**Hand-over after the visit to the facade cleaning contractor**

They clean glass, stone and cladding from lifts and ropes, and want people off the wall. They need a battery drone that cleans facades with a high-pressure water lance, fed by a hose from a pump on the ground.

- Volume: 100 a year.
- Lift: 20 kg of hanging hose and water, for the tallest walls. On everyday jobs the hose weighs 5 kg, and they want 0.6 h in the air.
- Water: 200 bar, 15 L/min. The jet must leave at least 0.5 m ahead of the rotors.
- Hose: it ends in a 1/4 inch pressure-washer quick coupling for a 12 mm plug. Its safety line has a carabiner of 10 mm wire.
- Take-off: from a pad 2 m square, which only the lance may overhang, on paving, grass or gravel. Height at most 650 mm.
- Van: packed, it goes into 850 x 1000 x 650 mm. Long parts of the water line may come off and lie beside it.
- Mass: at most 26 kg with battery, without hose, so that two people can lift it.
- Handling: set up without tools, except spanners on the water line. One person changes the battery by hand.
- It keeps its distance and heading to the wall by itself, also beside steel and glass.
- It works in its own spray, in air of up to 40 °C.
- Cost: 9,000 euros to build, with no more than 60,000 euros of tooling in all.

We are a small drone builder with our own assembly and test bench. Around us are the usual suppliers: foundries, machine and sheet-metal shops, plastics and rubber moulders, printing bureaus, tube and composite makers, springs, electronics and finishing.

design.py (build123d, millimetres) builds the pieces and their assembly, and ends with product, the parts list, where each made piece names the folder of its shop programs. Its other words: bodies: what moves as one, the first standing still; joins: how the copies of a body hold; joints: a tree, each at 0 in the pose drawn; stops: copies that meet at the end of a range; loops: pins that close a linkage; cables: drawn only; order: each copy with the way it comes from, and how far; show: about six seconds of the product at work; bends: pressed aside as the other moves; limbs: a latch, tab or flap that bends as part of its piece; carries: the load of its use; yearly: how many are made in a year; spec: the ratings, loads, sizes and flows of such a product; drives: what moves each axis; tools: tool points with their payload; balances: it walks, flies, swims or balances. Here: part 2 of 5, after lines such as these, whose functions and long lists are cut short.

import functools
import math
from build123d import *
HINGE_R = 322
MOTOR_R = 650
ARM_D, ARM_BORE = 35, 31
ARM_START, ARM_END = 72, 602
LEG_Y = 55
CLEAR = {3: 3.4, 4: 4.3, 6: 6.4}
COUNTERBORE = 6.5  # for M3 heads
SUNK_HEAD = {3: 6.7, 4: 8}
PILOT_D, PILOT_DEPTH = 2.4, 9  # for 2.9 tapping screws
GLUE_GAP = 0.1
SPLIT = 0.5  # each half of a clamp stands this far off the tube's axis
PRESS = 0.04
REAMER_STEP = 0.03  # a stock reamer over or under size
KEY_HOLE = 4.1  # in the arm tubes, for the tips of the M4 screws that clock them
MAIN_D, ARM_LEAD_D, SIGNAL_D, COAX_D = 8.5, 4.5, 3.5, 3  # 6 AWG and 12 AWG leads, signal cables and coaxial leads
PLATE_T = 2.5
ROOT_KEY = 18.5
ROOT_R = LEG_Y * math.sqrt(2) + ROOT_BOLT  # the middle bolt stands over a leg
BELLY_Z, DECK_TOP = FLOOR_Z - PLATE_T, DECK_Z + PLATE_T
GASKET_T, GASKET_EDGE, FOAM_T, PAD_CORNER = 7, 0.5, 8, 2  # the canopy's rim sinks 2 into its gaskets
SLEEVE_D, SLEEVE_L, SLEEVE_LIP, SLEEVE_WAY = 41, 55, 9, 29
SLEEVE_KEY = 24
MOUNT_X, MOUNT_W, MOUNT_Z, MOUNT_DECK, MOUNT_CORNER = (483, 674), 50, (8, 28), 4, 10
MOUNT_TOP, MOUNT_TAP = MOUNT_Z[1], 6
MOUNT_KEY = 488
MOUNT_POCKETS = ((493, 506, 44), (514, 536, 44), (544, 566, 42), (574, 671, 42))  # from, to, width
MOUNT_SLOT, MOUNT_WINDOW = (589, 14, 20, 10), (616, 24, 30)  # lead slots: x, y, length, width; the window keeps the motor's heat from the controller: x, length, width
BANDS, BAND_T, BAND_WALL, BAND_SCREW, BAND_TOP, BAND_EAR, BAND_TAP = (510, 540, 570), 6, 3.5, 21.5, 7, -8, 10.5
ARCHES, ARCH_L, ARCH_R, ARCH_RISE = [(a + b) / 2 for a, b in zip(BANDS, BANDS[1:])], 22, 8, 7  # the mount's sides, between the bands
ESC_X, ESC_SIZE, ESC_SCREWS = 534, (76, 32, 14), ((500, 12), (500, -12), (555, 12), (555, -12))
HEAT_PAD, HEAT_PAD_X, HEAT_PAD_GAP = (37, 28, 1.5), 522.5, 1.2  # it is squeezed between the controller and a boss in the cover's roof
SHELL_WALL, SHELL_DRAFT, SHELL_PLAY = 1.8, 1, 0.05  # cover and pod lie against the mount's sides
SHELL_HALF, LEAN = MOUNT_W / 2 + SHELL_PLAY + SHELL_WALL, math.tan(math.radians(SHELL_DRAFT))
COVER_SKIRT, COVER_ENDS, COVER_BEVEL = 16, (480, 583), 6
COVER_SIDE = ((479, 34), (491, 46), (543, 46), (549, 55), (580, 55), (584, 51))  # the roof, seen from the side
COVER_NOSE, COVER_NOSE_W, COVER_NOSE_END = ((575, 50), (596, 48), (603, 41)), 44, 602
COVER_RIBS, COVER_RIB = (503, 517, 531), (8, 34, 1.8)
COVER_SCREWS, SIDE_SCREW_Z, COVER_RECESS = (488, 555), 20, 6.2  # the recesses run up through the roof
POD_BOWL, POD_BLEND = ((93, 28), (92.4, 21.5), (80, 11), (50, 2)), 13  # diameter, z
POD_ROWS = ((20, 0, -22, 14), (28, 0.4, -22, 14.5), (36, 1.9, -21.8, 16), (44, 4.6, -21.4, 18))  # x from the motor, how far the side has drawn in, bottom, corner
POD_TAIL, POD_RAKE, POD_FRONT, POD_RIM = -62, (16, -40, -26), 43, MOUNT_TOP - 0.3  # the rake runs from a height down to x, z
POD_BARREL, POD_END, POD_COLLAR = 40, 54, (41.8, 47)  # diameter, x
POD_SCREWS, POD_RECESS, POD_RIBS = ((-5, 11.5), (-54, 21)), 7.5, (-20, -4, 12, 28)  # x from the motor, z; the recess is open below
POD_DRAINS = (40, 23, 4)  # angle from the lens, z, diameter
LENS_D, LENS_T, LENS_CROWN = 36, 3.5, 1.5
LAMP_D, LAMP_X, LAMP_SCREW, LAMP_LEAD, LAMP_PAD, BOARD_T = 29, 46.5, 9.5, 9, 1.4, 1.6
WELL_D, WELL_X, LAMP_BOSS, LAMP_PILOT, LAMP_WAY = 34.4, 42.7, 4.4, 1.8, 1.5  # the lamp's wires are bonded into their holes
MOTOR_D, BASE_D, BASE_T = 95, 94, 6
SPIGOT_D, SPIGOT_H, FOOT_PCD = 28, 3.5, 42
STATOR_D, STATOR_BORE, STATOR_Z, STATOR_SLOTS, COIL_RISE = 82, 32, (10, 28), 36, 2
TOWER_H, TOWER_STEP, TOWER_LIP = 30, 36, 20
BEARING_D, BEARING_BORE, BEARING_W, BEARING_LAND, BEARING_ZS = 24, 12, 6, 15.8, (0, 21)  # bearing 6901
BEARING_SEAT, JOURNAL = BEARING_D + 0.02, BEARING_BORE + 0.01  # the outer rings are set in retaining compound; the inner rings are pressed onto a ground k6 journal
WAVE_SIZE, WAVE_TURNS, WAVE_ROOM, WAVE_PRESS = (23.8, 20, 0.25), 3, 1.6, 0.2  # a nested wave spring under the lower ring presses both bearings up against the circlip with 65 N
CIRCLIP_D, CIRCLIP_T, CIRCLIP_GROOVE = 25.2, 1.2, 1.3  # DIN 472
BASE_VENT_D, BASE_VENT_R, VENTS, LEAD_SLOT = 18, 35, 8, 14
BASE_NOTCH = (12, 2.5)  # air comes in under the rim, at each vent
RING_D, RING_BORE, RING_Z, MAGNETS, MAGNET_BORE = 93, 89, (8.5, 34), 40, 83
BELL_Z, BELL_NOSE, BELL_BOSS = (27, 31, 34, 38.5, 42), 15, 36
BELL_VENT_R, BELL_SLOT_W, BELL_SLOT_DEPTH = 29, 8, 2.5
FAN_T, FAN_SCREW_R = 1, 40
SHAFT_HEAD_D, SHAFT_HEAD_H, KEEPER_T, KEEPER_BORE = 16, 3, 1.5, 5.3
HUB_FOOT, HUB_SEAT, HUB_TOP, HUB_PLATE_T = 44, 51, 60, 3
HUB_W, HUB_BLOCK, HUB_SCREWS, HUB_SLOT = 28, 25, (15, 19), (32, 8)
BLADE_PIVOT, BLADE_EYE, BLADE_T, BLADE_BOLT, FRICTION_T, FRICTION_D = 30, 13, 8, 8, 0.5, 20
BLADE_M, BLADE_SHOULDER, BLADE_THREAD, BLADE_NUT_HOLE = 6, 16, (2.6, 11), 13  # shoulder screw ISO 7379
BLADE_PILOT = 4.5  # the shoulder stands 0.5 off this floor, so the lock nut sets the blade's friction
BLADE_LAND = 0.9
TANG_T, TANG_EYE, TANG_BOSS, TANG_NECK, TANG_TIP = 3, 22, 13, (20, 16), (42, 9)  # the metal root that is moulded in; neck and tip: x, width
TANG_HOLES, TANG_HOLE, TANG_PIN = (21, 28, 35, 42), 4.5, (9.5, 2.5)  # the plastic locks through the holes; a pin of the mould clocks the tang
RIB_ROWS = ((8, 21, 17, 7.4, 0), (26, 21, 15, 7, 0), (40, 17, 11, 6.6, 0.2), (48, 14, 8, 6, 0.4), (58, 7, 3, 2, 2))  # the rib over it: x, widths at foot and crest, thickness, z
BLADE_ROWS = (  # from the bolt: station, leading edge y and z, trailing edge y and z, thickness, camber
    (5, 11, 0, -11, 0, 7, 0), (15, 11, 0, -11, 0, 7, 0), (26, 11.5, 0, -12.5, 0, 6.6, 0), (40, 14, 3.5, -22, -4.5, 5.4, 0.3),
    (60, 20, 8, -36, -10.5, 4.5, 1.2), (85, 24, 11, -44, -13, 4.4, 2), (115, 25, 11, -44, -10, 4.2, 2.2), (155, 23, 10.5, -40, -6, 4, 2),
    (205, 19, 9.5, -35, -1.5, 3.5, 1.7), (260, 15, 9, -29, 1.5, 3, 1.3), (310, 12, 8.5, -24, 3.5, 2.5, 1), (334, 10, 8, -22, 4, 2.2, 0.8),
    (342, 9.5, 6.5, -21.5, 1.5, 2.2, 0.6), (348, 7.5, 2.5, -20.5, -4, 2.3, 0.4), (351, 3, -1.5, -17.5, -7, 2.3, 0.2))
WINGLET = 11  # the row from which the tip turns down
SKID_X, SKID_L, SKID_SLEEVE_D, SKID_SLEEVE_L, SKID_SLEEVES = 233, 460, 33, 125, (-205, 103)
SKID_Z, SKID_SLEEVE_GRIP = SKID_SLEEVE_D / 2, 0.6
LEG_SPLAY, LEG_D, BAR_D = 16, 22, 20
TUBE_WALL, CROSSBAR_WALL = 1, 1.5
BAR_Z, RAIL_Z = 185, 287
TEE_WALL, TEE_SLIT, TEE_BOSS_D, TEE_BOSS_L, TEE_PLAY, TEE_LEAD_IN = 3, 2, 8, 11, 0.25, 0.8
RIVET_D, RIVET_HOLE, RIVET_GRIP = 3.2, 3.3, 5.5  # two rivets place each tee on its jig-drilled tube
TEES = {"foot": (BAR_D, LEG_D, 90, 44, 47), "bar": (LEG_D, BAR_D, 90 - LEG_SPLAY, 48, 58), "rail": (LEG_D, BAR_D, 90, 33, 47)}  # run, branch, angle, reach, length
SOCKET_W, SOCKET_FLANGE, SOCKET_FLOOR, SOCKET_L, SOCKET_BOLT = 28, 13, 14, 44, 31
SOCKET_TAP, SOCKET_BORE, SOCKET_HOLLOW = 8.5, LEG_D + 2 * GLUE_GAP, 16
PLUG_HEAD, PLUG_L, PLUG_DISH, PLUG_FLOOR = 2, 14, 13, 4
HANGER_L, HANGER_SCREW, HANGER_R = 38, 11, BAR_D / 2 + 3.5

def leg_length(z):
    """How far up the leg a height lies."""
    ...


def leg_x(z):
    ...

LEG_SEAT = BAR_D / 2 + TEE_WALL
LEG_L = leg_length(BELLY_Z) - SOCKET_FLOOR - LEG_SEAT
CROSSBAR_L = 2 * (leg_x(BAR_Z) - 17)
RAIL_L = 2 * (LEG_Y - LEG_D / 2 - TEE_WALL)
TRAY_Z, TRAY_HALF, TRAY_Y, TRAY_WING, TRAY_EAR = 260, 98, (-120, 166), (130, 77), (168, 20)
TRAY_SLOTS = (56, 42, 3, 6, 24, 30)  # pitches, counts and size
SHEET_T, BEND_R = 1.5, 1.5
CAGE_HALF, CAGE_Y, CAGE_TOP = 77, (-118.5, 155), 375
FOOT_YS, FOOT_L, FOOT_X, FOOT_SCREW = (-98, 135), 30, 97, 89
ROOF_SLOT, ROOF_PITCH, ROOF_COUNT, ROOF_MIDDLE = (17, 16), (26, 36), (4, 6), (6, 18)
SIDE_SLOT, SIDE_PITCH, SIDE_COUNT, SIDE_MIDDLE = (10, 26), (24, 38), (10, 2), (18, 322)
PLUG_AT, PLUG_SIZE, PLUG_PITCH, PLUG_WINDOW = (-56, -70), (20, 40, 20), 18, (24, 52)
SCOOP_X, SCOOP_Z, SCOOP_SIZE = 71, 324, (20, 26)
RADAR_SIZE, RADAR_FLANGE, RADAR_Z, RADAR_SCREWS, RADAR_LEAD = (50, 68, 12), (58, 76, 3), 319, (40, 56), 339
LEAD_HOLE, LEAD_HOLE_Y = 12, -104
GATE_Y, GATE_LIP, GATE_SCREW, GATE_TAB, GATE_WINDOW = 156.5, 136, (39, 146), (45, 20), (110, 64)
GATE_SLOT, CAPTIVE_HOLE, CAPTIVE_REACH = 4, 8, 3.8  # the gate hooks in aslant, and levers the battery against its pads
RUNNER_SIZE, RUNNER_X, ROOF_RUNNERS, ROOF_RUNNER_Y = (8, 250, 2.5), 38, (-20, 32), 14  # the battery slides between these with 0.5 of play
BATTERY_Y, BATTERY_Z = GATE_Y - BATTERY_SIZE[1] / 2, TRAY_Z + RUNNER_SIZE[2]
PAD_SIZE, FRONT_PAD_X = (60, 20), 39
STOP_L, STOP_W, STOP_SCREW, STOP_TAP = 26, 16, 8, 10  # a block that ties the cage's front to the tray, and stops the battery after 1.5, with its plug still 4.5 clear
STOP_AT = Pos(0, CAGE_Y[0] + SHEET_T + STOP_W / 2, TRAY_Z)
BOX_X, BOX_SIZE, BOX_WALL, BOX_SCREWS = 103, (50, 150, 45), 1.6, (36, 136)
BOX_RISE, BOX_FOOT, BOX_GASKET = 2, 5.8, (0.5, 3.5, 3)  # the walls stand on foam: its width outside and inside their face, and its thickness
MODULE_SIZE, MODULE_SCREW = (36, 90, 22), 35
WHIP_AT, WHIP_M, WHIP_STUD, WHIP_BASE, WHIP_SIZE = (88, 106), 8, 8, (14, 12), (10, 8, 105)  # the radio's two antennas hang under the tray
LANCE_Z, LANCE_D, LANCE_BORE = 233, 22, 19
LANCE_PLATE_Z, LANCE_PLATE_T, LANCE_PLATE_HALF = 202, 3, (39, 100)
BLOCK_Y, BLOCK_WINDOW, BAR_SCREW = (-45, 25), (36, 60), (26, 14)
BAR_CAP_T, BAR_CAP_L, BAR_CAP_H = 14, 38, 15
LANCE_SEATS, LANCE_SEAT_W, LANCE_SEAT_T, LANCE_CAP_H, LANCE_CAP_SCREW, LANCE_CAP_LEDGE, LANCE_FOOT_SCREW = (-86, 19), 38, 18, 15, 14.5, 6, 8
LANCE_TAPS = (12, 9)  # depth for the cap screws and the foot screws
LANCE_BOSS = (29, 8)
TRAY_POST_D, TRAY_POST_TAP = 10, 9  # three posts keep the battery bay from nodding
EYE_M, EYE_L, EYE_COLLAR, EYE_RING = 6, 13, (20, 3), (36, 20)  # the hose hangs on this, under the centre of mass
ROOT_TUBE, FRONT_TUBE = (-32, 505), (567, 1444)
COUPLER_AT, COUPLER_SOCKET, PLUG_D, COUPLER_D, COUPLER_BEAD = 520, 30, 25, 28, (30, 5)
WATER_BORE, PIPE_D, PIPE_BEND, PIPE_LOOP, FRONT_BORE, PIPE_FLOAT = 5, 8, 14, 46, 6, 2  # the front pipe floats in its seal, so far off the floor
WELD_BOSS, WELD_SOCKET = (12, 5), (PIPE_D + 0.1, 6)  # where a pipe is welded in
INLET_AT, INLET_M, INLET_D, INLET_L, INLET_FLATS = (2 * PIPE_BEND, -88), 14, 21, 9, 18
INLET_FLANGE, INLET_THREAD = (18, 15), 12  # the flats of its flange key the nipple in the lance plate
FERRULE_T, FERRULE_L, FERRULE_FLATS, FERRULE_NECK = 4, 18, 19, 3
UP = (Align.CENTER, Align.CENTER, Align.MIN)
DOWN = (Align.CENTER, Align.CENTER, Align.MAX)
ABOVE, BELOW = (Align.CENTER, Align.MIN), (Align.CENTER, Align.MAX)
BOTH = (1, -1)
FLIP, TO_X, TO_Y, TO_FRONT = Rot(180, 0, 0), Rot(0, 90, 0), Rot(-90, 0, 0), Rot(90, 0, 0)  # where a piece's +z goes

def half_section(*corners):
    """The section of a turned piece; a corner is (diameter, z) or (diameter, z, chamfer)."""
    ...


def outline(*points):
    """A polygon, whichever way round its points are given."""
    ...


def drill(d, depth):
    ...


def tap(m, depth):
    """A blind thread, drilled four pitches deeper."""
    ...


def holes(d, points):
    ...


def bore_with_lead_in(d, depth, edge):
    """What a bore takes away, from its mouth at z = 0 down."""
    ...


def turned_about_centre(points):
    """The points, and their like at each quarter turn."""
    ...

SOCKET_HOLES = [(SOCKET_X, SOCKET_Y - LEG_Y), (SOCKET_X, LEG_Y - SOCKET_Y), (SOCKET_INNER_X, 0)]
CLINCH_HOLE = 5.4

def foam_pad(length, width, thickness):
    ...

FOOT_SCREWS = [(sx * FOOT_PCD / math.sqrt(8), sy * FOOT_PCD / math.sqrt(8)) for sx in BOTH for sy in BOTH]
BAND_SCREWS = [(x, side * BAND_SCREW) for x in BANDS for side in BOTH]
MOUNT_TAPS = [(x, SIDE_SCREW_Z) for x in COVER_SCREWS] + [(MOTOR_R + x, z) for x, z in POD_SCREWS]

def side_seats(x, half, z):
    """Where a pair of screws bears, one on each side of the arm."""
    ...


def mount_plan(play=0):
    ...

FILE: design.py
def make_motor_mount():
    bottom, top = MOUNT_Z
    with BuildPart() as mount:
        extrude(Pos(0, 0, bottom) * mount_plan(), top - bottom)
        with BuildSketch(Plane.XY.offset(bottom)):
            for start, end, width in MOUNT_POCKETS:
                with Locations(((start + end) / 2, 0)):
                    RectangleRounded(end - start, width, 4.5)
        extrude(amount=top - bottom - MOUNT_DECK, mode=Mode.SUBTRACT)
        with Locations(Pos(ARM_END, 0, 0) * TO_X):
            drill(ARM_D, ARM_END - HINGE_R)
        with BuildSketch(Plane.XZ):
            with Locations(*[(x, bottom + ARCH_RISE - ARCH_R) for x in ARCHES]):
                SlotOverall(ARCH_L, 2 * ARCH_R)
        extrude(amount=MOUNT_W, both=True, mode=Mode.SUBTRACT)
        with BuildSketch(Plane.XY.offset(top)):
            with Locations((MOTOR_R, 0)):
                Circle((SPIGOT_D + 0.1) / 2)
                with Locations(*FOOT_SCREWS):
                    Circle(CLEAR[4] / 2)
            with Locations(*BAND_SCREWS):
                Circle(CLEAR[3] / 2)
            with Locations(*ESC_SCREWS):
                Circle(3 / 2)
            with Locations((MOUNT_KEY, 0)):
                Circle(4 / 2)
            x, y, length, width = MOUNT_SLOT
            with Locations((x, y), (x, -y)):
                SlotOverall(length, width)
            with Locations((MOUNT_WINDOW[0], 0)):
                RectangleRounded(*MOUNT_WINDOW[1:], 4.5)
        extrude(amount=bottom - top, mode=Mode.SUBTRACT)
        for x, z in MOUNT_TAPS:
            with Locations(*side_seats(x, MOUNT_W / 2, z)):
                tap(3, MOUNT_TAP)
    return mount.part


def make_pod_band():
    outer = ARM_D / 2 + BAND_WALL
    with BuildPart() as band:
        with BuildSketch(Plane.YZ):
            Circle(outer)
            Rectangle(MOUNT_W, outer + 1, align=ABOVE)
            outline((-MOUNT_W / 2, 0), (-MOUNT_W / 2, BAND_EAR), (-outer * 0.6, -outer * 0.8), (outer * 0.6, -outer * 0.8), (MOUNT_W / 2, BAND_EAR), (MOUNT_W / 2, 0))
            with Locations((0, BAND_TOP)):
                Rectangle(2 * MOUNT_W, MOUNT_W, align=ABOVE, mode=Mode.SUBTRACT)
            Circle(ARM_D / 2, mode=Mode.SUBTRACT)
            Rectangle(ARM_D, MOUNT_W, align=ABOVE, mode=Mode.SUBTRACT)
        extrude(amount=BAND_T / 2, both=True)
        with Locations(*[(0, side * BAND_SCREW, BAND_TOP) for side in BOTH]):
            tap(3, BAND_TAP)
    return band.part


def drafted(plan, at, far):
    """A prism that has the plan's size at one height, and grows by the moulds' draft toward another."""
    reach = far - at
    ends = [Pos(0, 0, at + k * reach) * offset(plan, k * abs(reach) * LEAN, kind=Kind.INTERSECTION, mode=Mode.PRIVATE) for k in (-1, 1)]
    return loft(ends, ruled=True, mode=Mode.PRIVATE)


def plan_between(start, end, half):
    with BuildSketch() as plan:
        with Locations((start, 0)):
            Rectangle(end - start, 2 * half, align=(Align.MIN, Align.CENTER))
    return plan.sketch


def roofed(roof, start, end, half, bevel, inset):
    """A block under a roof line, with bevelled eaves, drafted walls and rounded edges."""
    with BuildPart() as block:
        with BuildSketch(Plane.XZ):
            outline((roof[0][0], -20), *roof, (roof[-1][0], -20))
            if inset:
                offset(amount=-inset, kind=Kind.INTERSECTION)
        extrude(amount=half + 1 - inset, both=True)
        eaves = block.edges().filter_by(lambda edge: abs(edge.center().Y) > 1 and edge.center().Z > MOUNT_TOP + 8 and edge.bounding_box().size.X > 5)
        chamfer(eaves, bevel + 1 - 0.6 * inset)
        add(drafted(plan_between(start + inset, end - inset, half - inset), MOUNT_TOP, -12), mode=Mode.INTERSECT)
        fillet([edge for edge in block.edges() if edge.bounding_box().max.Z > 0], 0.6 if inset else 1.5)
    return block.part


ESC_TOP = MOUNT_TOP + ESC_SIZE[2]
COVER_RECESSES = [(x, side * BAND_SCREW) for x in (BANDS[0], BANDS[-1]) for side in BOTH]


def cover_form(inset):
    """The cover as a solid, that far inside its outer face and carried on below the skirt."""
    (start, end), (length, width, rise) = COVER_ENDS, COVER_RIB
    with BuildPart() as form:
        add(roofed(COVER_SIDE, start, end, SHELL_HALF, COVER_BEVEL, inset))
        add(roofed(COVER_NOSE, end - 7, COVER_NOSE_END, COVER_NOSE_W / 2, 2, inset))
        if inset:  # the boss that bears on the thermal pad
            with BuildSketch(Plane.XY.offset(ESC_TOP + HEAT_PAD_GAP)):
                with Locations((HEAT_PAD_X, 0)):
                    RectangleRounded(HEAT_PAD[0] + 1, HEAT_PAD[1] + 1, 2)
            extrude(amount=SHELL_WALL, taper=-15, mode=Mode.SUBTRACT)
        else:
            with BuildSketch(Plane.XY.offset(COVER_SIDE[1][1])):
                with Locations(*[(x, 0) for x in COVER_RIBS]):
                    Rectangle(length, width)
            extrude(amount=rise, taper=15)
        for x, y in COVER_RECESSES:  # these leave room for the band screws
            with BuildSketch(Plane.XY.offset(MOUNT_TOP + 0.2)):
                with Locations((x, y + math.copysign(5, y))):
                    SlotCenterToCenter(10, COVER_RECESS + 2 * inset, rotation=90)
            extrude(amount=30, taper=-SHELL_DRAFT / 2, mode=Mode.SUBTRACT)
    return form.part


def shell_seats(x, z, at, way):
    """Where a pair of side screws bears on a shell that has its width at one height and widens up (1) or down (-1)."""
    return side_seats(x, SHELL_HALF + (way * (z - at) + 2) * LEAN, z)


COVER_SEATS = [seat for x in COVER_SCREWS for seat in shell_seats(x, SIDE_SCREW_Z, MOUNT_TOP, -1)]
POD_SEATS = [seat for x, z in POD_SCREWS for seat in shell_seats(x, z, MOUNT_Z[0], 1)]


def cover_casting():
    start, end = COVER_ENDS
    with BuildPart() as cover:
        add(cover_form(0))
        add(cover_form(SHELL_WALL), mode=Mode.SUBTRACT)
        split(bisect_by=Plane.XY.offset(COVER_SKIRT), keep=Keep.TOP)
        with BuildSketch(Plane.YZ.offset(end - 5)):  # open below, round the mount
            half = SHELL_HALF - SHELL_WALL
            outline((-half, MOUNT_TOP), (half, MOUNT_TOP), (half + MOUNT_TOP * LEAN, 0), (-half - MOUNT_TOP * LEAN, 0))
        extrude(amount=30, mode=Mode.SUBTRACT)
        with BuildSketch(Plane.YZ.offset(COVER_NOSE_END - 4)):  # the motor's leads leave here
            outline((-LEAD_SLOT / 2, MOUNT_TOP + 7), (LEAD_SLOT / 2, MOUNT_TOP + 7), (LEAD_SLOT / 2 + 1, COVER_SKIRT), (-LEAD_SLOT / 2 - 1, COVER_SKIRT))
        extrude(amount=6, mode=Mode.SUBTRACT)
        with Locations(Pos(start + 5, 0, 0) * TO_X):
            drill(ARM_D + 1, 10)
    return cover.part


def make_esc_cover():
    """The controller's heat sink, 170 cm2 in the rotor's wash. With the mount, on which the controller lies in thermal paste, it sheds 1.5 W/K: 45 W warm the case by 30 K."""
    with BuildPart() as cover:
        add(cover_casting())
        with Locations(*COVER_SEATS):
            drill(CLEAR[3], 3)
    return cover.part


def pod_section(row, inset):
    """The pod's body seen along the arm: a U whose sides have draft."""
    x, drawn_in, bottom, corner = row
    low, high = bottom + inset, MOUNT_TOP + 4
    foot, top = (SHELL_HALF - drawn_in - inset + (z - MOUNT_Z[0]) * LEAN for z in (low, high))
    with BuildSketch(Plane.YZ.offset(x)) as section:
        outline((-foot, low), (foot, low), (top, high), (-top, high))
        fillet(section.vertices().group_by(Axis.Y)[0], corner - inset)
    return section.sketch


def pod_form(inset):
    """The pod as a solid, that far inside its outer face."""
    rim = POD_BOWL[0][0] / 2 - inset
    with BuildPart() as form:
        loft([pod_section(row, inset) for row in POD_ROWS])
        with Locations((0, 0, MOUNT_TOP + 5)):
            Cone(rim - 0.6 - 60 * LEAN, rim - 0.6, 60, align=DOWN, mode=Mode.INTERSECT)
        extrude(pod_section(POD_ROWS[0], inset), POD_ROWS[0][0] - POD_TAIL + 10, dir=(-1, 0, 0))
        add(drafted(plan_between(-100, POD_FRONT - inset, rim), MOUNT_TOP, MOUNT_TOP + 60), mode=Mode.INTERSECT)
        bowl = [(d - 2.3 * inset, z + inset * (k in (0, len(POD_BOWL) - 1))) for k, (d, z) in enumerate(POD_BOWL)]
        with BuildSketch(Plane.XZ) as section:
            outline((0, bowl[0][1]), *[(d / 2, z) for d, z in bowl], (0, bowl[-1][1]))
            fillet(section.vertices().sort_by(Axis.Y)[2:-2], POD_BLEND - inset)
        revolve(axis=Axis.Z)
        x, z = POD_SCREWS[0]
        for side in BOTH:  # an arch for the screw; its back is the side of the body
            back = Plane(Pos(0, side * (SHELL_HALF - inset), MOUNT_Z[0]) * Rot(-side * (90 + SHELL_DRAFT), 0, 0))
            with BuildSketch(Plane.XZ, mode=Mode.PRIVATE) as arch:
                half = POD_RECESS / 2 + inset
                outline((x - half - 0.5, -12), (x + half + 0.5, -12), (x + half, z + half), (x - half, z + half))
                fillet(arch.vertices().group_by(Axis.Y)[-1], half - 0.5)
            add(split(extrude(arch.sketch, 60, both=True, mode=Mode.PRIVATE), back, mode=Mode.PRIVATE), mode=Mode.SUBTRACT)
    return form.part


LAMP_BOSSES = [(0, side * LAMP_SCREW) for side in BOTH]


def lamp_well():
    """The room of lamp and lens, with the holes for lead and screws; z runs along the arm."""
    seat, rebate = POD_END - LENS_T, LENS_D + 2 * GLUE_GAP
    with BuildPart() as well:
        revolve(half_section((0, WELL_X), (WELL_D, WELL_X), (WELL_D + 0.3, seat), (rebate, seat), (rebate + 0.1, POD_END), (0, POD_END)), Axis.Z)
        with Locations(*[(x, y, WELL_X) for x, y in LAMP_BOSSES]):
            Cone(LAMP_BOSS / 2 + 0.1, LAMP_BOSS / 2, LAMP_X - WELL_X, align=UP, mode=Mode.SUBTRACT)
        with Locations(*[(x, y, LAMP_X) for x, y in LAMP_BOSSES]):
            Cylinder(LAMP_PILOT / 2, 7, align=DOWN)
        with Locations(*[(LAMP_LEAD, side * LAMP_PAD, WELL_X) for side in BOTH]):
            Cylinder(LAMP_WAY / 2, 3, align=DOWN)
    return well.part


POD_DRAIN_SEATS = [Rot(0, 0, side * POD_DRAINS[0]) * Pos(POD_BOWL[0][0] / 2, 0, POD_DRAINS[1]) * TO_X for side in BOTH]


def pod_side_view():
    """What is left of the pod's form under its rim and ahead of its raked tail."""
    with BuildPart() as room:
        with BuildSketch(Plane.XZ):
            outline((POD_TAIL, POD_RIM), (POD_TAIL + 1, POD_RAKE[0]), (POD_RAKE[1], POD_RAKE[2]), (POD_END + 1, POD_RAKE[2]), (POD_END + 1, POD_RIM))
        extrude(amount=MOTOR_D, both=True)
    return room.part


def pod_moulding():
    collar_d, collar_x = POD_COLLAR
    with BuildPart() as pod:
        add(pod_form(0))
        with BuildSketch(Plane.XY.offset(POD_ROWS[0][2] + 0.5)):  # it stands on these when the arm is laid down
            with Locations(*[(x, 0) for x in POD_RIBS]):
                SlotOverall(26, 4, rotation=90)
        extrude(amount=-2, taper=15)
        with Locations(TO_X):
            add(revolve(half_section((0, WELL_X - 3.5), (collar_d + 0.3, WELL_X - 3.5), (collar_d, collar_x), (POD_BARREL + 0.3, collar_x + 0.5), (POD_BARREL, POD_END, 0.8), (0, POD_END)), Axis.Z, mode=Mode.PRIVATE))
            add(lamp_well(), mode=Mode.SUBTRACT)
        add(pod_form(SHELL_WALL), mode=Mode.SUBTRACT)
        add(pod_side_view(), mode=Mode.INTERSECT)
    return pod.part


def make_pod():
    with BuildPart() as pod:
        add(pod_moulding())
        with Locations(*POD_SEATS):
            drill(CLEAR[3], 3)
        with Locations(*POD_DRAIN_SEATS):
            drill(POD_DRAINS[2], 6)
    return pod.part


def make_lens():
    with BuildPart() as lens:
        with BuildSketch(Plane.XZ):
            with BuildLine():
                Polyline((0, LENS_T + LENS_CROWN), (0, 0), (LENS_D / 2, 0), (LENS_D / 2, LENS_T - 0.5))
                TangentArc((0, LENS_T + LENS_CROWN), (LENS_D / 2, LENS_T - 0.5), tangent=(1, 0))
            make_face()
        revolve(axis=Axis.Z)
    return lens.part


def make_lamp_board():
    with BuildPart() as board:
        with BuildSketch():
            Circle(LAMP_D / 2)
            holes(2.4, LAMP_BOSSES)
        extrude(amount=BOARD_T)
    return board.part


# ---- Motor

def make_motor_base():
    seat = STATOR_BORE - GLUE_GAP / 2
    groove = BEARING_ZS[1] + BEARING_W + CIRCLIP_T - CIRCLIP_GROOVE  # the circlip bears on its upper flank, as the lift would have it
    with BuildPart() as base:
        revolve(half_section(
            (TOWER_LIP, -SPIGOT_H), (SPIGOT_D, -SPIGOT_H, 0.5), (SPIGOT_D, 0), (BASE_D, 0, 1), (BASE_D, BASE_T, 0.5), (TOWER_STEP, BASE_T), (TOWER_STEP, STATOR_Z[0]),
            (seat, STATOR_Z[0]), (seat, TOWER_H, 0.5), (BEARING_SEAT, TOWER_H, 0.3), (BEARING_SEAT, groove + CIRCLIP_GROOVE), (CIRCLIP_D, groove + CIRCLIP_GROOVE),
            (CIRCLIP_D, groove), (BEARING_SEAT, groove), (BEARING_SEAT, -WAVE_ROOM), (TOWER_LIP, -WAVE_ROOM)), Axis.Z)
        with BuildSketch():
            with PolarLocations(BASE_VENT_R, VENTS):
                Circle(BASE_VENT_D / 2)
            with Locations((-BASE_D / 2, 0)):
                Rectangle(BASE_D - 2 * BASE_VENT_R, LEAD_SLOT)
            with Locations(*FOOT_SCREWS):
                Circle(4 / 2)
        extrude(amount=BASE_T, mode=Mode.SUBTRACT)
        with PolarLocations(BASE_D / 2, VENTS):
            Box(BASE_D - 2 * BASE_VENT_R, *BASE_NOTCH, align=UP, mode=Mode.SUBTRACT)
    return base.part


def ring(outer, bore, length, edge=0):
    with BuildPart() as piece:
        broken = (edge,) if edge else ()
        revolve(half_section((bore, 0, *broken), (outer, 0, *broken), (outer, length, *broken), (bore, length, *broken)), Axis.Z)
    return piece.part


def make_wave_spring():
    outer, bore, strip = WAVE_SIZE
    thickness = WAVE_TURNS * strip
    rise, turns = (WAVE_ROOM + WAVE_PRESS - thickness) / 2, [k * math.pi / 12 for k in range(24)]
    rims = [Edge.make_spline([(d / 2 * math.cos(turn), d / 2 * math.sin(turn), rise * (1 - math.cos(3 * turn))) for turn in turns], periodic=True) for d in (outer, bore)]
    with BuildPart() as spring:
        add(Solid.extrude(Face.make_surface_from_curves(*rims), (0, 0, thickness)))
    return spring.part


def make_shaft_spacer():
    return ring(BELL_NOSE, BEARING_BORE + 0.1, BEARING_ZS[1] - BEARING_W, 0.3)


def make_flux_ring():
    return ring(RING_D, RING_BORE, RING_Z[1] - RING_Z[0], 0.3)


def make_shaft_keeper():
    return ring(BELL_NOSE, KEEPER_BORE, KEEPER_T)


HUB_HOLES = [(sx * HUB_SCREWS[0] / 2, sy * HUB_SCREWS[1] / 2) for sx in BOTH for sy in BOTH]
FAN_SCREWS = turned_about_centre([(FAN_SCREW_R * math.cos(math.pi / VENTS), FAN_SCREW_R * math.sin(math.pi / VENTS))])


def make_bell():
    """With its ring, magnets and shaft it is balanced to G 6.3, by epoxy putty on the web."""
    nose, web, rim, deck, boss = BELL_Z
    spigot = RING_BORE - GLUE_GAP / 2
    with BuildPart() as bell:
        revolve(half_section(
            (BEARING_BORE, nose, 0.5), (BELL_NOSE, nose), (BELL_NOSE, web), (spigot, web, 0.4), (spigot, rim), (MOTOR_D, rim, 0.5), (MOTOR_D, deck),
            (BELL_BOSS, deck), (BELL_BOSS, boss), (BEARING_BORE, boss, 0.3)), Axis.Z)
        with Locations((0, 0, deck)):
            with PolarLocations(BELL_VENT_R, VENTS):  # air comes up through the holes and is flung out along the slots
                drill(BASE_VENT_D, deck - web)
                Box(MOTOR_D / 2, BELL_SLOT_W, BELL_SLOT_DEPTH, align=(Align.MIN, Align.CENTER, Align.MAX), mode=Mode.SUBTRACT)
            with Locations(*FAN_SCREWS):
                drill(3, deck - web)
        with Locations(*[(x, y, boss) for x, y in HUB_HOLES]):
            drill(4, boss - web)
    return bell.part


def make_fan_cover():
    with BuildPart() as cover:
        with BuildSketch():
            Circle(MOTOR_D / 2)
            Circle(BELL_BOSS / 2 + 0.3, mode=Mode.SUBTRACT)
            holes(BLADE_NUT_HOLE, BLADE_BOLTS)
            holes(CLEAR[3], FAN_SCREWS)
        extrude(amount=FAN_T)
    return cover.part


SHAFT_END, SHAFT_TAP, SHAFT_HOLLOW = 0.6, 11, (7, 26)  # the shaft ends short, so that the keeper clamps the inner rings at any tolerance


def motor_shaft(stock):
    """stock: what is left on journal and seat for the grinder"""
    journal, seat, top = JOURNAL + stock, BEARING_BORE + PRESS + stock, BELL_Z[-1]
    with BuildPart() as shaft:
        revolve(half_section((0, SHAFT_END), (journal, SHAFT_END, 0.5 + stock / 2), (journal, BELL_Z[0]), (seat, BELL_Z[0] + 0.5), (seat, top), (SHAFT_HEAD_D, top),
                             (SHAFT_HEAD_D, top + SHAFT_HEAD_H, 0.5), (0, top + SHAFT_HEAD_H)), Axis.Z)
        with Locations(Pos(0, 0, SHAFT_END) * FLIP):
            tap(5, SHAFT_TAP)
        with Locations((0, 0, top + SHAFT_HEAD_H)):
            drill(*SHAFT_HOLLOW)
    return shaft.part


def make_motor_shaft():
    return motor_shaft(0)

def make_stator():
    low, high = STATOR_Z
    with BuildPart() as stator:
        with BuildSketch(Plane.XY.offset(low)):
            Circle(STATOR_D / 2)
            with PolarLocations(STATOR_D / 2, STATOR_SLOTS):
                Rectangle(4, 1.6, mode=Mode.SUBTRACT)
            Circle(STATOR_BORE / 2, mode=Mode.SUBTRACT)
        extrude(amount=high - low)
        with BuildSketch(Plane.XY.offset(low - COIL_RISE)):  # the coils stand out at both ends
            with PolarLocations(STATOR_D / 2 - 8.5, STATOR_SLOTS, start_angle=180 / STATOR_SLOTS):
                Rectangle(12, 4.2)
        extrude(amount=high - low + 2 * COIL_RISE)
    return stator.part


def make_magnet_ring():
    with BuildPart() as magnets:
        with BuildSketch(Plane.XY.offset(STATOR_Z[0])):
            Circle((RING_BORE - GLUE_GAP) / 2)
            Circle(MAGNET_BORE / 2, mode=Mode.SUBTRACT)
            with PolarLocations(MAGNET_BORE / 2, MAGNETS):
                Rectangle(4, 1.2, mode=Mode.SUBTRACT)
        extrude(amount=STATOR_Z[1] - STATOR_Z[0])
    return magnets.part


# ---- Propeller; blades are weighed and paired to 0.1 g, and each propeller is balanced on a mandrel to G 6.3 by sanding the heavier blade's underside

BLADE_BOLTS = [(side * BLADE_PIVOT, 0) for side in BOTH]


def make_hub():
    foot = BELL_Z[-1]
    with BuildPart() as hub:
        with BuildSketch(Plane.XY.offset(HUB_FOOT)):
            SlotCenterToCenter(2 * BLADE_PIVOT, HUB_W)
            holes(CLEAR[BLADE_M], BLADE_BOLTS)
        extrude(amount=HUB_SEAT - HUB_FOOT)
        with Locations(*[(x, y, HUB_SEAT) for x, y in BLADE_BOLTS]):
            drill(BLADE_BOLT + 0.05, BLADE_PILOT)
        with Locations((0, 0, foot)):
            Box(HUB_BLOCK, HUB_W, HUB_TOP - foot, align=UP)
            Cylinder((SHAFT_HEAD_D + 0.05) / 2, SHAFT_HEAD_H + 0.5, align=UP, mode=Mode.SUBTRACT)
        with Locations(*[(x, y, HUB_TOP) for x, y in HUB_HOLES]):
            drill(CLEAR[4], HUB_TOP - foot)
    return hub.part


def make_hub_plate():
    with BuildPart() as plate:
        with BuildSketch():
            SlotCenterToCenter(2 * BLADE_PIVOT, HUB_W)
            holes(BLADE_BOLT + 0.1, BLADE_BOLTS)
            holes(CLEAR[4], HUB_HOLES)
            SlotOverall(*HUB_SLOT, mode=Mode.SUBTRACT)
        extrude(amount=HUB_PLATE_T)
    return plate.part


AEROFOIL_STEPS = [0, 0.06, 0.14, 0.27, 0.42, 0.61, 0.8, 0.93, 1]


def camber_line(row, hand):
    """Points from the leading to the trailing edge, each with the blade's thickness there."""
    x, lead_y, lead_z, trail_y, trail_z, thickness, camber = row
    hump = 0.5 if camber == 0 else 0.38  # where it is thickest
    line = []
    for t in (0, 0.04, 0.12, 0.25, 0.4, 0.6, 0.8, 0.93, 1):
        swell = math.sin(math.pi * t ** math.log(0.5, hump)) ** 0.8 if 0 < t < 1 else 0
        middle = Vector(x, hand * (lead_y + (trail_y - lead_y) * t), lead_z + (trail_z - lead_z) * t + 4 * camber * t * (1 - t))
        line.append((middle, BLADE_LAND + (thickness - BLADE_LAND) * swell))
    return line


def aerofoil(row, hand):
    """A section of the blade, with a narrow land at each edge for the mould's parting."""
    top, bottom = ([middle + Vector(0, 0, side * thickness / 2) for middle, thickness in camber_line(row, hand)] for side in BOTH)
    return Face(Wire([Edge.make_spline(top, parameters=AEROFOIL_STEPS), Edge.make_line(top[-1], bottom[-1]),
                      Edge.make_spline(bottom, parameters=AEROFOIL_STEPS), Edge.make_line(bottom[0], top[0])]))


def rib_section(row, hand):
    """The rib's foot lies on the blade's middle surface, so that both its crests have draft."""
    x, foot, crest, thickness, z = row
    before, after = next(pair for pair in zip(BLADE_ROWS, BLADE_ROWS[1:]) if pair[1][0] >= x)
    _, lead_y, lead_z, trail_y, trail_z, *_ = (a + (b - a) * (x - before[0]) / (after[0] - before[0]) for a, b in zip(before, after))
    corners = []
    for side in BOTH:
        middle = lead_z + (trail_z - lead_z) * (lead_y - side * foot / 2) / (lead_y - trail_y)
        corners += [(side * crest / 2, z - side * thickness / 2), (side * foot / 2, middle), (side * crest / 2, z + side * thickness / 2)]
    return Face(Wire.make_polygon([(x, hand * y, z) for y, z in corners]))


def make_blade_tang():
    """Its boss bears on the bolt and takes the blade's pull, 3.1 kN at 4500 rpm."""
    (neck_x, neck_w), (tip_x, tip_w) = TANG_NECK, TANG_TIP
    with BuildPart() as tang:
        with BuildSketch() as plan:
            Circle(TANG_EYE / 2)
            half = [(0, neck_w / 2), (neck_x, neck_w / 2), (tip_x, tip_w / 2)]
            outline(*half, *[(x, -y) for x, y in reversed(half)])
            fillet([v for v in plan.vertices() if 0 < v.X < TANG_EYE / 2], 8)
            with Locations((tip_x, 0)):
                Circle(tip_w / 2)
            holes(TANG_HOLE, [(x, 0) for x in TANG_HOLES])
            holes(TANG_PIN[1], [(TANG_PIN[0], 0)])
        extrude(amount=TANG_T / 2, both=True)
        Cylinder(TANG_BOSS / 2, BLADE_T)
        Hole((BLADE_BOLT + REAMER_STEP) / 2)
    return tang.part


def blade(hand):
    """hand 1 turns counter-clockwise, seen from above."""
    eye, draft = 2 * BLADE_EYE, 0.2
    with BuildPart() as piece:
        loft([aerofoil(row, hand) for row in BLADE_ROWS[:WINGLET + 1]])
        loft([aerofoil(row, hand) for row in BLADE_ROWS[WINGLET:]])
        loft([rib_section(row, hand) for row in RIB_ROWS], ruled=True)
        revolve(half_section((0, -BLADE_T / 2), (eye - draft, -BLADE_T / 2), (eye, 0), (eye - draft, BLADE_T / 2), (0, BLADE_T / 2)), Axis.Z)
        Hole(TANG_BOSS / 2)
        with Locations((TANG_PIN[0], 0, TANG_T / 2)):
            drill(TANG_PIN[1], BLADE_T)
        add(make_blade_tang(), mode=Mode.SUBTRACT)
    return piece.part


def make_left_blade():
    return blade(1)


def make_right_blade():
    return blade(-1)


# ---- Landing gear

def tube(d, bore, length, *drilled):
    """drilled: (mouth, diameter, depth)"""
    with BuildPart() as piece:
        with BuildSketch():
            Circle(d / 2)
            Circle(bore / 2, mode=Mode.SUBTRACT)
        extrude(amount=length)
        for mouth, hole, depth in drilled:
            with Locations(mouth):
                drill(hole, depth)
    return piece.part


def cross_hole(d, z, angle, hole, walls=2):
    """A hole through one or both walls of a tube, from the side at that angle."""
    return Rot(0, 0, angle) * Pos(d / 2, 0, z) * TO_X, hole, walls * d / 2


INNER_TUBE_L, OUTER_TUBE_L = HINGE_R - SLEEVE_LIP - ARM_START, ARM_END - HINGE_R - SLEEVE_LIP


def make_inner_tube():
    keys = ((ROOT_R + ROOT_KEY, 180), (HINGE_R - SLEEVE_KEY, 0))
    return tube(ARM_D, ARM_BORE, INNER_TUBE_L, *[cross_hole(ARM_D, r - ARM_START, angle, KEY_HOLE, 1) for r, angle in keys])


def make_outer_tube():
    keys = ((HINGE_R + SLEEVE_KEY, 0), (MOUNT_KEY, 180))
    return tube(ARM_D, ARM_BORE, OUTER_TUBE_L, *[cross_hole(ARM_D, r - HINGE_R - SLEEVE_LIP, angle, KEY_HOLE, 1) for r, angle in keys])


LEG_HOLES = [cross_hole(LEG_D, LEG_L + SOCKET_FLOOR - SOCKET_BOLT, 90, CLEAR[4])] + [
    cross_hole(LEG_D, leg_length(z) - LEG_SEAT, angle, RIVET_HOLE) for z, angle in ((BAR_Z, 90), (RAIL_Z, 0))]
SKID_HOLES = [cross_hole(BAR_D, SKID_L / 2 + end * LEG_Y, 0, RIVET_HOLE) for end in BOTH]
RAIL_HOLES = [cross_hole(BAR_D, RAIL_L / 2 + end * HANGER_SCREW, 90, CLEAR[4]) for end in BOTH]


def make_leg():
    return tube(LEG_D, LEG_D - 2 * TUBE_WALL, LEG_L, *LEG_HOLES)


def make_skid():
    return tube(BAR_D, BAR_D - 2 * TUBE_WALL, SKID_L, *SKID_HOLES)


def make_crossbar():
    return tube(BAR_D, BAR_D - 2 * CROSSBAR_WALL, CROSSBAR_L)


def make_side_rail():
    return tube(BAR_D, BAR_D - 2 * TUBE_WALL, RAIL_L, *RAIL_HOLES)


def make_skid_sleeve():
    return tube(SKID_SLEEVE_D, BAR_D - SKID_SLEEVE_GRIP, SKID_SLEEVE_L)


def make_skid_plug():
    stem = BAR_D - 2 * TUBE_WALL - 2 * GLUE_GAP
    with BuildPart() as plug:
        revolve(half_section((0, -PLUG_L), (stem, -PLUG_L, 1), (stem, 0), (BAR_D, 0), (BAR_D, PLUG_HEAD, 0.6), (PLUG_DISH, PLUG_HEAD), (PLUG_DISH, PLUG_FLOOR - PLUG_L), (0, PLUG_FLOOR - PLUG_L)), Axis.Z)
    return plug.part


def tee_bosses(kind):
    """The clamp screws lie in the two crotches, a socket's width clear of run and branch."""
    run, branch, angle, *_ = TEES[kind]
    x, beside = run / 2 + TEE_WALL + 5, branch / 2 + TEE_WALL + 5
    return [(x, x / math.tan(math.radians(angle)) + side * beside / math.sin(math.radians(angle))) for side in BOTH]


def rivet_seat(kind):
    """How far from the run's axis the rivets' heads lie."""
    return TEES[kind][0] / 2 - TUBE_WALL + RIVET_GRIP


def tee(kind):
    """The run lies along z and the branch leans from it toward x; one slit opens both."""
    run, branch, angle, reach, length = TEES[kind]
    seat = run / 2 + TEE_WALL if angle == 90 else leg_x(BAR_Z) - CROSSBAR_L / 2
    middle = sum(z for _, z in tee_bosses(kind)) / 2
    with BuildPart() as piece:
        with Locations((0, 0, middle)):
            Cylinder(run / 2 + TEE_WALL, length)
        with Locations(Rot(0, angle, 0)):
            Cylinder(branch / 2 + TEE_WALL - 0.2 * (branch > run), reach, align=UP)
        with BuildSketch(Plane.XZ):
            for x, z in tee_bosses(kind):
                with Locations((x, z)):
                    Circle(TEE_BOSS_D / 2)
            (x, high), (_, low) = tee_bosses(kind)
            outline((0, low - TEE_BOSS_D / 2), (x, low - TEE_BOSS_D / 2), (x + TEE_BOSS_D / 2, low), (x + TEE_BOSS_D / 2, high), (x, high + TEE_BOSS_D / 2), (0, high + TEE_BOSS_D / 2))
            holes(CLEAR[3], tee_bosses(kind))
        extrude(amount=TEE_BOSS_L / 2, both=True)
        with BuildSketch(Plane.XZ):
            Circle(TEE_BOSS_D / 2)
        extrude(amount=rivet_seat(kind), both=True)
        Cylinder(RIVET_HOLE / 2, 2 * reach, rotation=(90, 0, 0), mode=Mode.SUBTRACT)
        with Locations(Pos(0, 0, middle + length / 2), Pos(0, 0, middle - length / 2) * FLIP):
            add(bore_with_lead_in(run + TEE_PLAY, length / 2, TEE_LEAD_IN), mode=Mode.SUBTRACT)
        with Locations(Rot(0, angle, 0) * Pos(0, 0, reach)):
            add(bore_with_lead_in(branch + TEE_PLAY, reach - seat, TEE_LEAD_IN), mode=Mode.SUBTRACT)
        Box(2 * reach, TEE_SLIT, 2 * length, align=(Align.MIN, Align.CENTER, Align.CENTER), mode=Mode.SUBTRACT)
    return piece.part


def make_foot_tee():
    return tee("foot")


def make_bar_tee():
    return tee("bar")


def make_rail_tee():
    return tee("rail")


SOCKET_FACE = Rot(0, LEG_SPLAY, 0)  # the face that lies on the lower plate, seen from the leg
SOCKET_TAPS = [SOCKET_FACE * Pos(x - leg_x(BELLY_Z), y) for x, y in SOCKET_HOLES]


def make_leg_socket():
    with BuildPart() as socket:
        with BuildSketch(Plane.XY.offset(-SOCKET_FLANGE)) as flange:
            RectangleRounded(SOCKET_W, SOCKET_W, 11)
            with Locations(*[(at.position.X - 1.5, at.position.Y) for at in SOCKET_TAPS]):
                Circle(5.5)
            make_hull(flange.edges())
        extrude(amount=2 * SOCKET_FLANGE)
        with BuildSketch(Plane.XY.offset(-SOCKET_L)):
            RectangleRounded(SOCKET_W - 1, SOCKET_W - 1, 10)
        extrude(amount=SOCKET_L - SOCKET_FLANGE)
        split(bisect_by=Plane(SOCKET_FACE), keep=Keep.BOTTOM)
        with Locations(Pos(0, 0, -SOCKET_L) * FLIP):
            add(bore_with_lead_in(SOCKET_BORE, SOCKET_L - SOCKET_FLOOR, 0.5), mode=Mode.SUBTRACT)
        Hole(SOCKET_HOLLOW / 2)
        with Locations(Pos(0, SOCKET_W / 2, -SOCKET_BOLT) * TO_Y):
            drill(CLEAR[4], SOCKET_W)
        with Locations(*SOCKET_TAPS):
            tap(4, SOCKET_TAP)
    return socket.part


def make_tray_hanger():
    """Two bolts pass through tray, hanger and rail."""
    drop = RAIL_Z - TRAY_Z
    with BuildPart() as hanger:
        with BuildSketch(Plane.XZ):
            Circle(HANGER_R)
            outline((-HANGER_R, 0), (-7, -drop), (7, -drop), (HANGER_R, 0), (4.5, HANGER_R), (-4.5, HANGER_R))
        extrude(amount=HANGER_L / 2, both=True)
        with Locations(Pos(0, HANGER_L / 2, 0) * TO_Y, Pos(0, -HANGER_L / 2, 0) * TO_FRONT):
            add(bore_with_lead_in(BAR_D + TEE_PLAY, HANGER_L / 2, TEE_LEAD_IN), mode=Mode.SUBTRACT)
        with Locations(*[(0, side * HANGER_SCREW, HANGER_R) for side in BOTH]):
            drill(CLEAR[4], HANGER_R + drop)
    return hanger.part


# ---- Battery bay

CAGE_FEET = [(side * FOOT_SCREW, y) for side in BOTH for y in FOOT_YS]
HANGER_SCREWS = [(sx * leg_x(RAIL_Z), sy * HANGER_SCREW) for sx in BOTH for sy in BOTH]
BOX_POSTS = [(sx * BOX_SCREWS[0] / 2, sy * BOX_SCREWS[1] / 2) for sx in BOTH for sy in BOTH]
BOX_HOLES = [(side * BOX_X + x, y) for side in BOTH for x, y in BOX_POSTS]
MODULE_HOLES = [(sx * BOX_X, sy * MODULE_SCREW) for sx in BOTH for sy in BOTH]
RADAR_HOLES = [(sx * RADAR_SCREWS[0] / 2, sy * RADAR_SCREWS[1] / 2) for sx in BOTH for sy in BOTH]
BATTERY_POLES = [(PLUG_AT[0], PLUG_AT[1] + side * PLUG_PITCH / 2) for side in BOTH]
GATE_SCREWS = [(side * GATE_SCREW[0], GATE_SCREW[1]) for side in BOTH]
WHIPS = [(side * WHIP_AT[0], WHIP_AT[1]) for side in BOTH]
STOP_SEATS = [Pos(side * STOP_SCREW, 0, 0) * FLIP for side in BOTH] + [Pos(0, -STOP_W / 2, STOP_W / 2) * TO_FRONT]  # two through the tray, one through the cage
STOP_HOLES = [tuple((STOP_AT * seat).position)[:2] for seat in STOP_SEATS[:2]]
TRAY_POSTS = [(-INLET_AT[0], INLET_AT[1]), (-INLET_AT[0], -INLET_AT[1]), (INLET_AT[0], -INLET_AT[1])]  # the inlet takes the fourth corner


def make_tray():
    with BuildPart() as tray:
        with BuildSketch() as flat:
            with Locations((0, sum(TRAY_Y) / 2)):
                Rectangle(2 * TRAY_HALF, TRAY_Y[1] - TRAY_Y[0])
            for half_x, half_y in (TRAY_WING, TRAY_EAR):
                Rectangle(2 * half_x, 2 * half_y)
            fillet(flat.vertices(), 6)
            with Locations((0, BATTERY_Y)):
                with GridLocations(*TRAY_SLOTS[:4]):
                    RectangleRounded(*TRAY_SLOTS[4:], 5, mode=Mode.SUBTRACT)
            with Locations(*[(side * GATE_TAB[0], GATE_Y + SHEET_T + 0.2) for side in BOTH]):
                Rectangle(GATE_TAB[1] + 0.6, GATE_SLOT, align=BELOW, mode=Mode.SUBTRACT)
            holes(CLEAR[4], CAGE_FEET + HANGER_SCREWS + TRAY_POSTS + STOP_HOLES)
            holes(WHIP_M + 0.2, WHIPS)
            holes(CLEAR[3], BOX_HOLES + MODULE_HOLES)
        extrude(amount=PLATE_T)
        with Locations(*[(x, y, PLATE_T) for x, y in TRAY_POSTS]):  # the battery slides over these heads
            CounterSinkHole(CLEAR[4] / 2, SUNK_HEAD[4] / 2, counter_sink_angle=90)
    return tray.part


def bent_strip(plane, *points, thickness=SHEET_T, radius=BEND_R):
    """The edge of bent sheet whose middle line runs through the points."""
    with BuildSketch(plane) as strip:
        with BuildLine():
            FilletPolyline(*points, radius=radius + thickness / 2)
        trace(line_width=thickness)
    return strip.sketch


def make_cage():
    half, bend = SHEET_T / 2, BEND_R + SHEET_T
    front, rear = CAGE_Y
    x, roof, hem = CAGE_HALF - half, CAGE_TOP - half, TRAY_Z + bend + 0.5
    with BuildPart() as cage:
        extrude(bent_strip(Plane.XZ.offset(-rear), (-x, hem), (-x, roof), (x, roof), (x, hem)), rear - front - bend, dir=(0, -1, 0))
        extrude(bent_strip(Plane.YZ.offset(bend - CAGE_HALF), (front + 2 * bend, roof), (front + half, roof), (front + half, TRAY_Z + 0.5)), 2 * (CAGE_HALF - bend), dir=(1, 0, 0))
        for side in BOTH:
            with Locations((side * x, front + bend / 2, hem)):  # the sides close the front corners
                Box(SHEET_T, bend, CAGE_TOP - 2 * bend - hem, align=UP)
            for y in FOOT_YS:
                foot = bent_strip(Plane.XZ.offset(-y), (side * x, hem + 1), (side * x, TRAY_Z + half), (side * FOOT_X, TRAY_Z + half))
                extrude(foot, FOOT_L / 2, both=True)
        with BuildSketch(Plane.XY.offset(CAGE_TOP)):
            with Locations(ROOF_MIDDLE):
                with GridLocations(*ROOF_PITCH, *ROOF_COUNT):
                    RectangleRounded(*ROOF_SLOT, 3)
            with Locations(PLUG_AT):
                RectangleRounded(*PLUG_WINDOW, 3)
            with Locations((0, LEAD_HOLE_Y)):
                Circle(LEAD_HOLE / 2)
            with Locations(*GATE_SCREWS):
                Circle(CLINCH_HOLE / 2)
        extrude(amount=-SHEET_T, mode=Mode.SUBTRACT)
        with BuildSketch(Plane.YZ):
            with Locations(SIDE_MIDDLE):
                with GridLocations(*SIDE_PITCH, *SIDE_COUNT):
                    RectangleRounded(*SIDE_SLOT, 3)
        extrude(amount=CAGE_HALF, both=True, mode=Mode.SUBTRACT)
        with BuildSketch(Plane.XZ.offset(-front)):
            depth, height = SCOOP_SIZE
            for side in BOTH:
                with Locations((side * (SCOOP_X + (height ** 2 - depth ** 2) / (2 * depth)), SCOOP_Z)):
                    Circle((height ** 2 + depth ** 2) / (2 * depth))
            Rectangle(2 * SCOOP_X, 2 * CAGE_TOP, mode=Mode.INTERSECT)
            with Locations(*[(x, RADAR_Z + z) for x, z in RADAR_HOLES]):
                Circle(CLEAR[3] / 2)
            with Locations((0, RADAR_LEAD)):
                Circle(LEAD_HOLE / 2)
            with Locations((0, TRAY_Z + STOP_W / 2)):
                Circle(CLEAR[4] / 2)
        extrude(amount=-SHEET_T, mode=Mode.SUBTRACT)
        with Locations(*[(x, y, TRAY_Z + SHEET_T) for x, y in CAGE_FEET]):
            drill(CLEAR[4], SHEET_T)
    return cage.part


def make_gate():
    y, lip = GATE_Y + SHEET_T / 2, CAGE_TOP + SHEET_T / 2
    with BuildPart() as gate:
        extrude(bent_strip(Plane.YZ, (GATE_LIP, lip), (y, lip), (y, TRAY_Z + 0.3)), CAGE_HALF, both=True)
        with Locations(*[(side * GATE_TAB[0], y, TRAY_Z + 0.3) for side in BOTH]):
            Box(GATE_TAB[1], SHEET_T, 2 * PLATE_T, align=DOWN)
        with BuildSketch(Plane.XZ.offset(-y)):
            with Locations((0, (TRAY_Z + CAGE_TOP) / 2)):
                RectangleRounded(*GATE_WINDOW, 12)
        extrude(amount=SHEET_T, both=True, mode=Mode.SUBTRACT)
        with Locations(*[(x, y, CAGE_TOP + SHEET_T) for x, y in GATE_SCREWS]):
            drill(CAPTIVE_HOLE, SHEET_T)
    return gate.part


def make_battery_pad():
    return foam_pad(*PAD_SIZE, FOAM_T)


def make_battery_stop():
    with BuildPart() as stop:
        Box(STOP_L, STOP_W, STOP_W, align=UP)
        with Locations(*STOP_SEATS):
            tap(4, STOP_TAP)
    return stop.part


def make_runner():
    with BuildPart() as runner:
        Box(*RUNNER_SIZE, align=UP)
    return runner.part


BOX_PORT = (14, 14)  # diameter and height of the lead hole at the rear
BOX_WAYS = ((SIGNAL_D, (0, 2.5)), (COAX_D, (2.3, -1.7)), (COAX_D, (-2.3, -1.7)))  # through its grommet: diameter, (x, z)


def box_form(inset):
    width, length, height = BOX_SIZE
    with BuildPart() as form:
        with BuildSketch(Plane.XY.offset(BOX_RISE)):
            RectangleRounded(width - 2 * inset, length - 2 * inset, 8 - inset)
        extrude(amount=height - BOX_RISE - inset)
        fillet(form.edges().group_by(Axis.Z)[-1], 5 - inset)
    return form.part


def make_side_box():
    with BuildPart() as box:
        add(box_form(0))
        add(box_form(BOX_WALL), mode=Mode.SUBTRACT)
        with Locations(*[(x, y, BOX_RISE) for x, y in BOX_POSTS]):
            Cylinder(5.8, PILOT_DEPTH, align=UP)
        with Locations(*[Pos(x, y) * FLIP for x, y in BOX_POSTS]):
            Cylinder(BOX_FOOT / 2, BOX_RISE, align=DOWN)
            drill(PILOT_D, PILOT_DEPTH)
        with Locations(Pos(0, BOX_SIZE[1] / 2, BOX_PORT[1]) * TO_Y):
            drill(BOX_PORT[0], 2 * BOX_WALL)
    return box.part


def make_box_gasket():
    (width, length, _), (outside, inside, thickness) = BOX_SIZE, BOX_GASKET
    with BuildPart() as gasket:
        with BuildSketch():
            for beyond, mode in ((outside, Mode.ADD), (-inside, Mode.SUBTRACT)):
                RectangleRounded(width + 2 * beyond, length + 2 * beyond, 8 + beyond, mode=mode)
        extrude(amount=thickness)
    return gasket.part


# ---- Lance; the water runs in welded stainless pipe, and O-rings seal the two joints that are undone

BAR_SCREWS = [(sx * BAR_SCREW[0], sy * BAR_SCREW[1]) for sx in BOTH for sy in BOTH]
LANCE_FEET = [(side * LANCE_FOOT_SCREW, y) for y in LANCE_SEATS for side in BOTH]
LANCE_RISE = LANCE_Z - LANCE_PLATE_Z - LANCE_PLATE_T


def make_lance_plate():
    flange_d, flats = INLET_FLANGE
    with BuildPart() as plate:
        with BuildSketch():
            RectangleRounded(2 * LANCE_PLATE_HALF[0], 2 * LANCE_PLATE_HALF[1], 6)
            holes(CLEAR[4], LANCE_FEET + TRAY_POSTS + [(x, y + side * LEG_Y) for side in BOTH for x, y in BAR_SCREWS])
            holes(CLEAR[EYE_M], [(0, 0)])
            with BuildSketch(mode=Mode.SUBTRACT):
                with Locations(INLET_AT):
                    Circle(flange_d / 2 + 0.1)
                    Rectangle(flats + 0.2, 2 * flange_d, mode=Mode.INTERSECT)
            with Locations((0, -LEG_Y + 10), (0, LEG_Y + 6)):
                RectangleRounded(28, 50, 8, mode=Mode.SUBTRACT)
        extrude(amount=LANCE_PLATE_T)
    return plate.part


def make_tray_post():
    height = TRAY_Z - PLATE_T - LANCE_PLATE_Z - LANCE_PLATE_T
    with BuildPart() as post:
        revolve(half_section((0, 0), (TRAY_POST_D, 0, 0.3), (TRAY_POST_D, height, 0.3), (0, height)), Axis.Z)
        with Locations(Pos(0, 0, height), FLIP):
            tap(4, TRAY_POST_TAP)
    return post.part


BLOCK_HOLES = [(side * INLET_AT[0], INLET_AT[1] + LEG_Y) for side in BOTH]  # for the inlet, or the head of a post's screw


def make_bar_block():
    top, middle = LANCE_PLATE_Z - BAR_Z, sum(BLOCK_Y) / 2
    with BuildPart() as block:
        with BuildSketch(Plane.XY.offset(SPLIT)):
            with Locations((0, middle)):
                RectangleRounded(2 * LANCE_PLATE_HALF[0], BLOCK_Y[1] - BLOCK_Y[0], 6)
                RectangleRounded(*BLOCK_WINDOW, 4.5, mode=Mode.SUBTRACT)
            holes(CLEAR[4], BAR_SCREWS)
            holes(INLET_M + 0.2, BLOCK_HOLES)
        extrude(amount=top - SPLIT)
        Cylinder(BAR_D / 2, 4 * LANCE_PLATE_HALF[0], rotation=(0, 90, 0), mode=Mode.SUBTRACT)
    return block.part


def make_bar_cap():
    with BuildPart() as cap:
        with BuildSketch(Plane.YZ) as view:
            with Locations((0, -SPLIT)):
                Rectangle(BAR_CAP_L, BAR_CAP_H - SPLIT, align=BELOW)
            fillet(view.vertices().group_by(Axis.Y)[0], 3)
            Circle(BAR_D / 2, mode=Mode.SUBTRACT)
        extrude(amount=BAR_CAP_T / 2, both=True)
        with Locations(*[(0, side * BAR_SCREW[1], 0) for side in BOTH]):
            drill(4, BAR_CAP_H)
    return cap.part


def clamp_boss(half):
    """Half of the round boss on a lance clamp's front."""
    with BuildSketch(Plane.XZ.offset(LANCE_SEAT_T / 2)) as boss:
        Circle(LANCE_BOSS[0] / 2)
        Circle(LANCE_D / 2, mode=Mode.SUBTRACT)
        with Locations((0, half * (SPLIT + LANCE_D))):
            Rectangle(LANCE_SEAT_W, 2 * LANCE_D, mode=Mode.INTERSECT)
    return boss.sketch


def make_lance_seat():
    with BuildPart() as seat:
        with BuildSketch(Plane.XZ):
            with Locations((0, -SPLIT)):
                Rectangle(LANCE_SEAT_W, LANCE_RISE - SPLIT, align=BELOW)
            Circle(LANCE_D / 2, mode=Mode.SUBTRACT)
        extrude(amount=LANCE_SEAT_T / 2, both=True)
        extrude(clamp_boss(-1), LANCE_BOSS[1])
        for side in BOTH:
            with Locations((side * LANCE_CAP_SCREW, 0, -SPLIT)):
                tap(3, LANCE_TAPS[0])
            with Locations(Pos(side * LANCE_FOOT_SCREW, 0, -LANCE_RISE) * FLIP):
                tap(4, LANCE_TAPS[1])
    return seat.part


def make_lance_cap():
    with BuildPart() as cap:
        with BuildSketch(Plane.XZ) as view:
            with Locations((0, SPLIT)):
                Rectangle(LANCE_SEAT_W, LANCE_CAP_H - SPLIT, align=ABOVE)
            fillet(view.vertices().group_by(Axis.Y)[-1], 8)
            Circle(LANCE_D / 2, mode=Mode.SUBTRACT)
        extrude(amount=LANCE_SEAT_T / 2, both=True)
        extrude(clamp_boss(1), LANCE_BOSS[1])
        with Locations(*[(side * LANCE_CAP_SCREW, 0, LANCE_CAP_H) for side in BOTH]):
            drill(CLEAR[3], LANCE_CAP_H)
            drill(COUNTERBORE, LANCE_CAP_H - LANCE_CAP_LEDGE)
    return cap.part


PIPE_SINK = WELD_SOCKET[1] - WELD_BOSS[1]  # how far a pipe reaches past the foot of its boss
PIPE_START, PIPE_END = LANCE_PLATE_Z + LANCE_PLATE_T - PIPE_SINK, ROOT_TUBE[1] + PIPE_SINK
FRONT_PIPE = (COUPLER_AT + PIPE_FLOAT, FRONT_TUBE[1] - FERRULE_L + PIPE_SINK)
BLOCK_H, PLUG_FLOOR_Z = LANCE_PLATE_Z - BAR_Z - SPLIT, ROOT_TUBE[1] - COUPLER_AT
NIPPLE_NECK = -BLOCK_H - INLET_L - 0.5


def make_feed_pipe():
    x, y = INLET_AT
    with BuildPart() as pipe:
        with BuildLine() as path:
            Line((x, y, PIPE_START), (x, y, LANCE_Z - PIPE_BEND))
            TangentArc((x, y, LANCE_Z - PIPE_BEND), (x, y + PIPE_BEND, LANCE_Z), tangent=(0, 0, 1))
            Line((x, y + PIPE_BEND, LANCE_Z), (x, PIPE_LOOP, LANCE_Z))
            ThreePointArc((x, PIPE_LOOP, LANCE_Z), (PIPE_BEND, PIPE_LOOP + PIPE_BEND, LANCE_Z), (0, PIPE_LOOP, LANCE_Z))
            Line((0, PIPE_LOOP, LANCE_Z), (0, -PIPE_END, LANCE_Z))
        with BuildSketch(Plane((x, y, PIPE_START))):
            Circle(PIPE_D / 2)
            Circle(WATER_BORE / 2, mode=Mode.SUBTRACT)
        sweep(path=path.wire())
    return pipe.part


def spanner_flats(across, z, length):
    with Locations(*[(side * across, 0, z) for side in BOTH]):
        Box(across, 2 * across, length, align=UP, mode=Mode.SUBTRACT)


def weld_socket(z, way, bore):
    """The corners of a boss on the face at z and of the pipe's socket in it, from the outside in."""
    (boss, rise), (socket, depth) = WELD_BOSS, WELD_SOCKET
    mouth, floor = z + way * rise, z + way * (rise - depth)
    return [(boss, z), (boss, mouth, 0.3), (socket, mouth), (socket, floor), (bore, floor)]


def make_inlet_union():
    """The nut that draws the nipple's flange down on the bar block."""
    with BuildPart() as union:
        revolve(half_section((INLET_M, 0), (INLET_D, 0, 1.2), (INLET_D, INLET_L, 1.2), (INLET_M, INLET_L)), Axis.Z)
        with BuildSketch():
            RegularPolygon(INLET_FLATS / 2, 6, major_radius=False)
        extrude(amount=INLET_L, mode=Mode.INTERSECT)
    return union.part
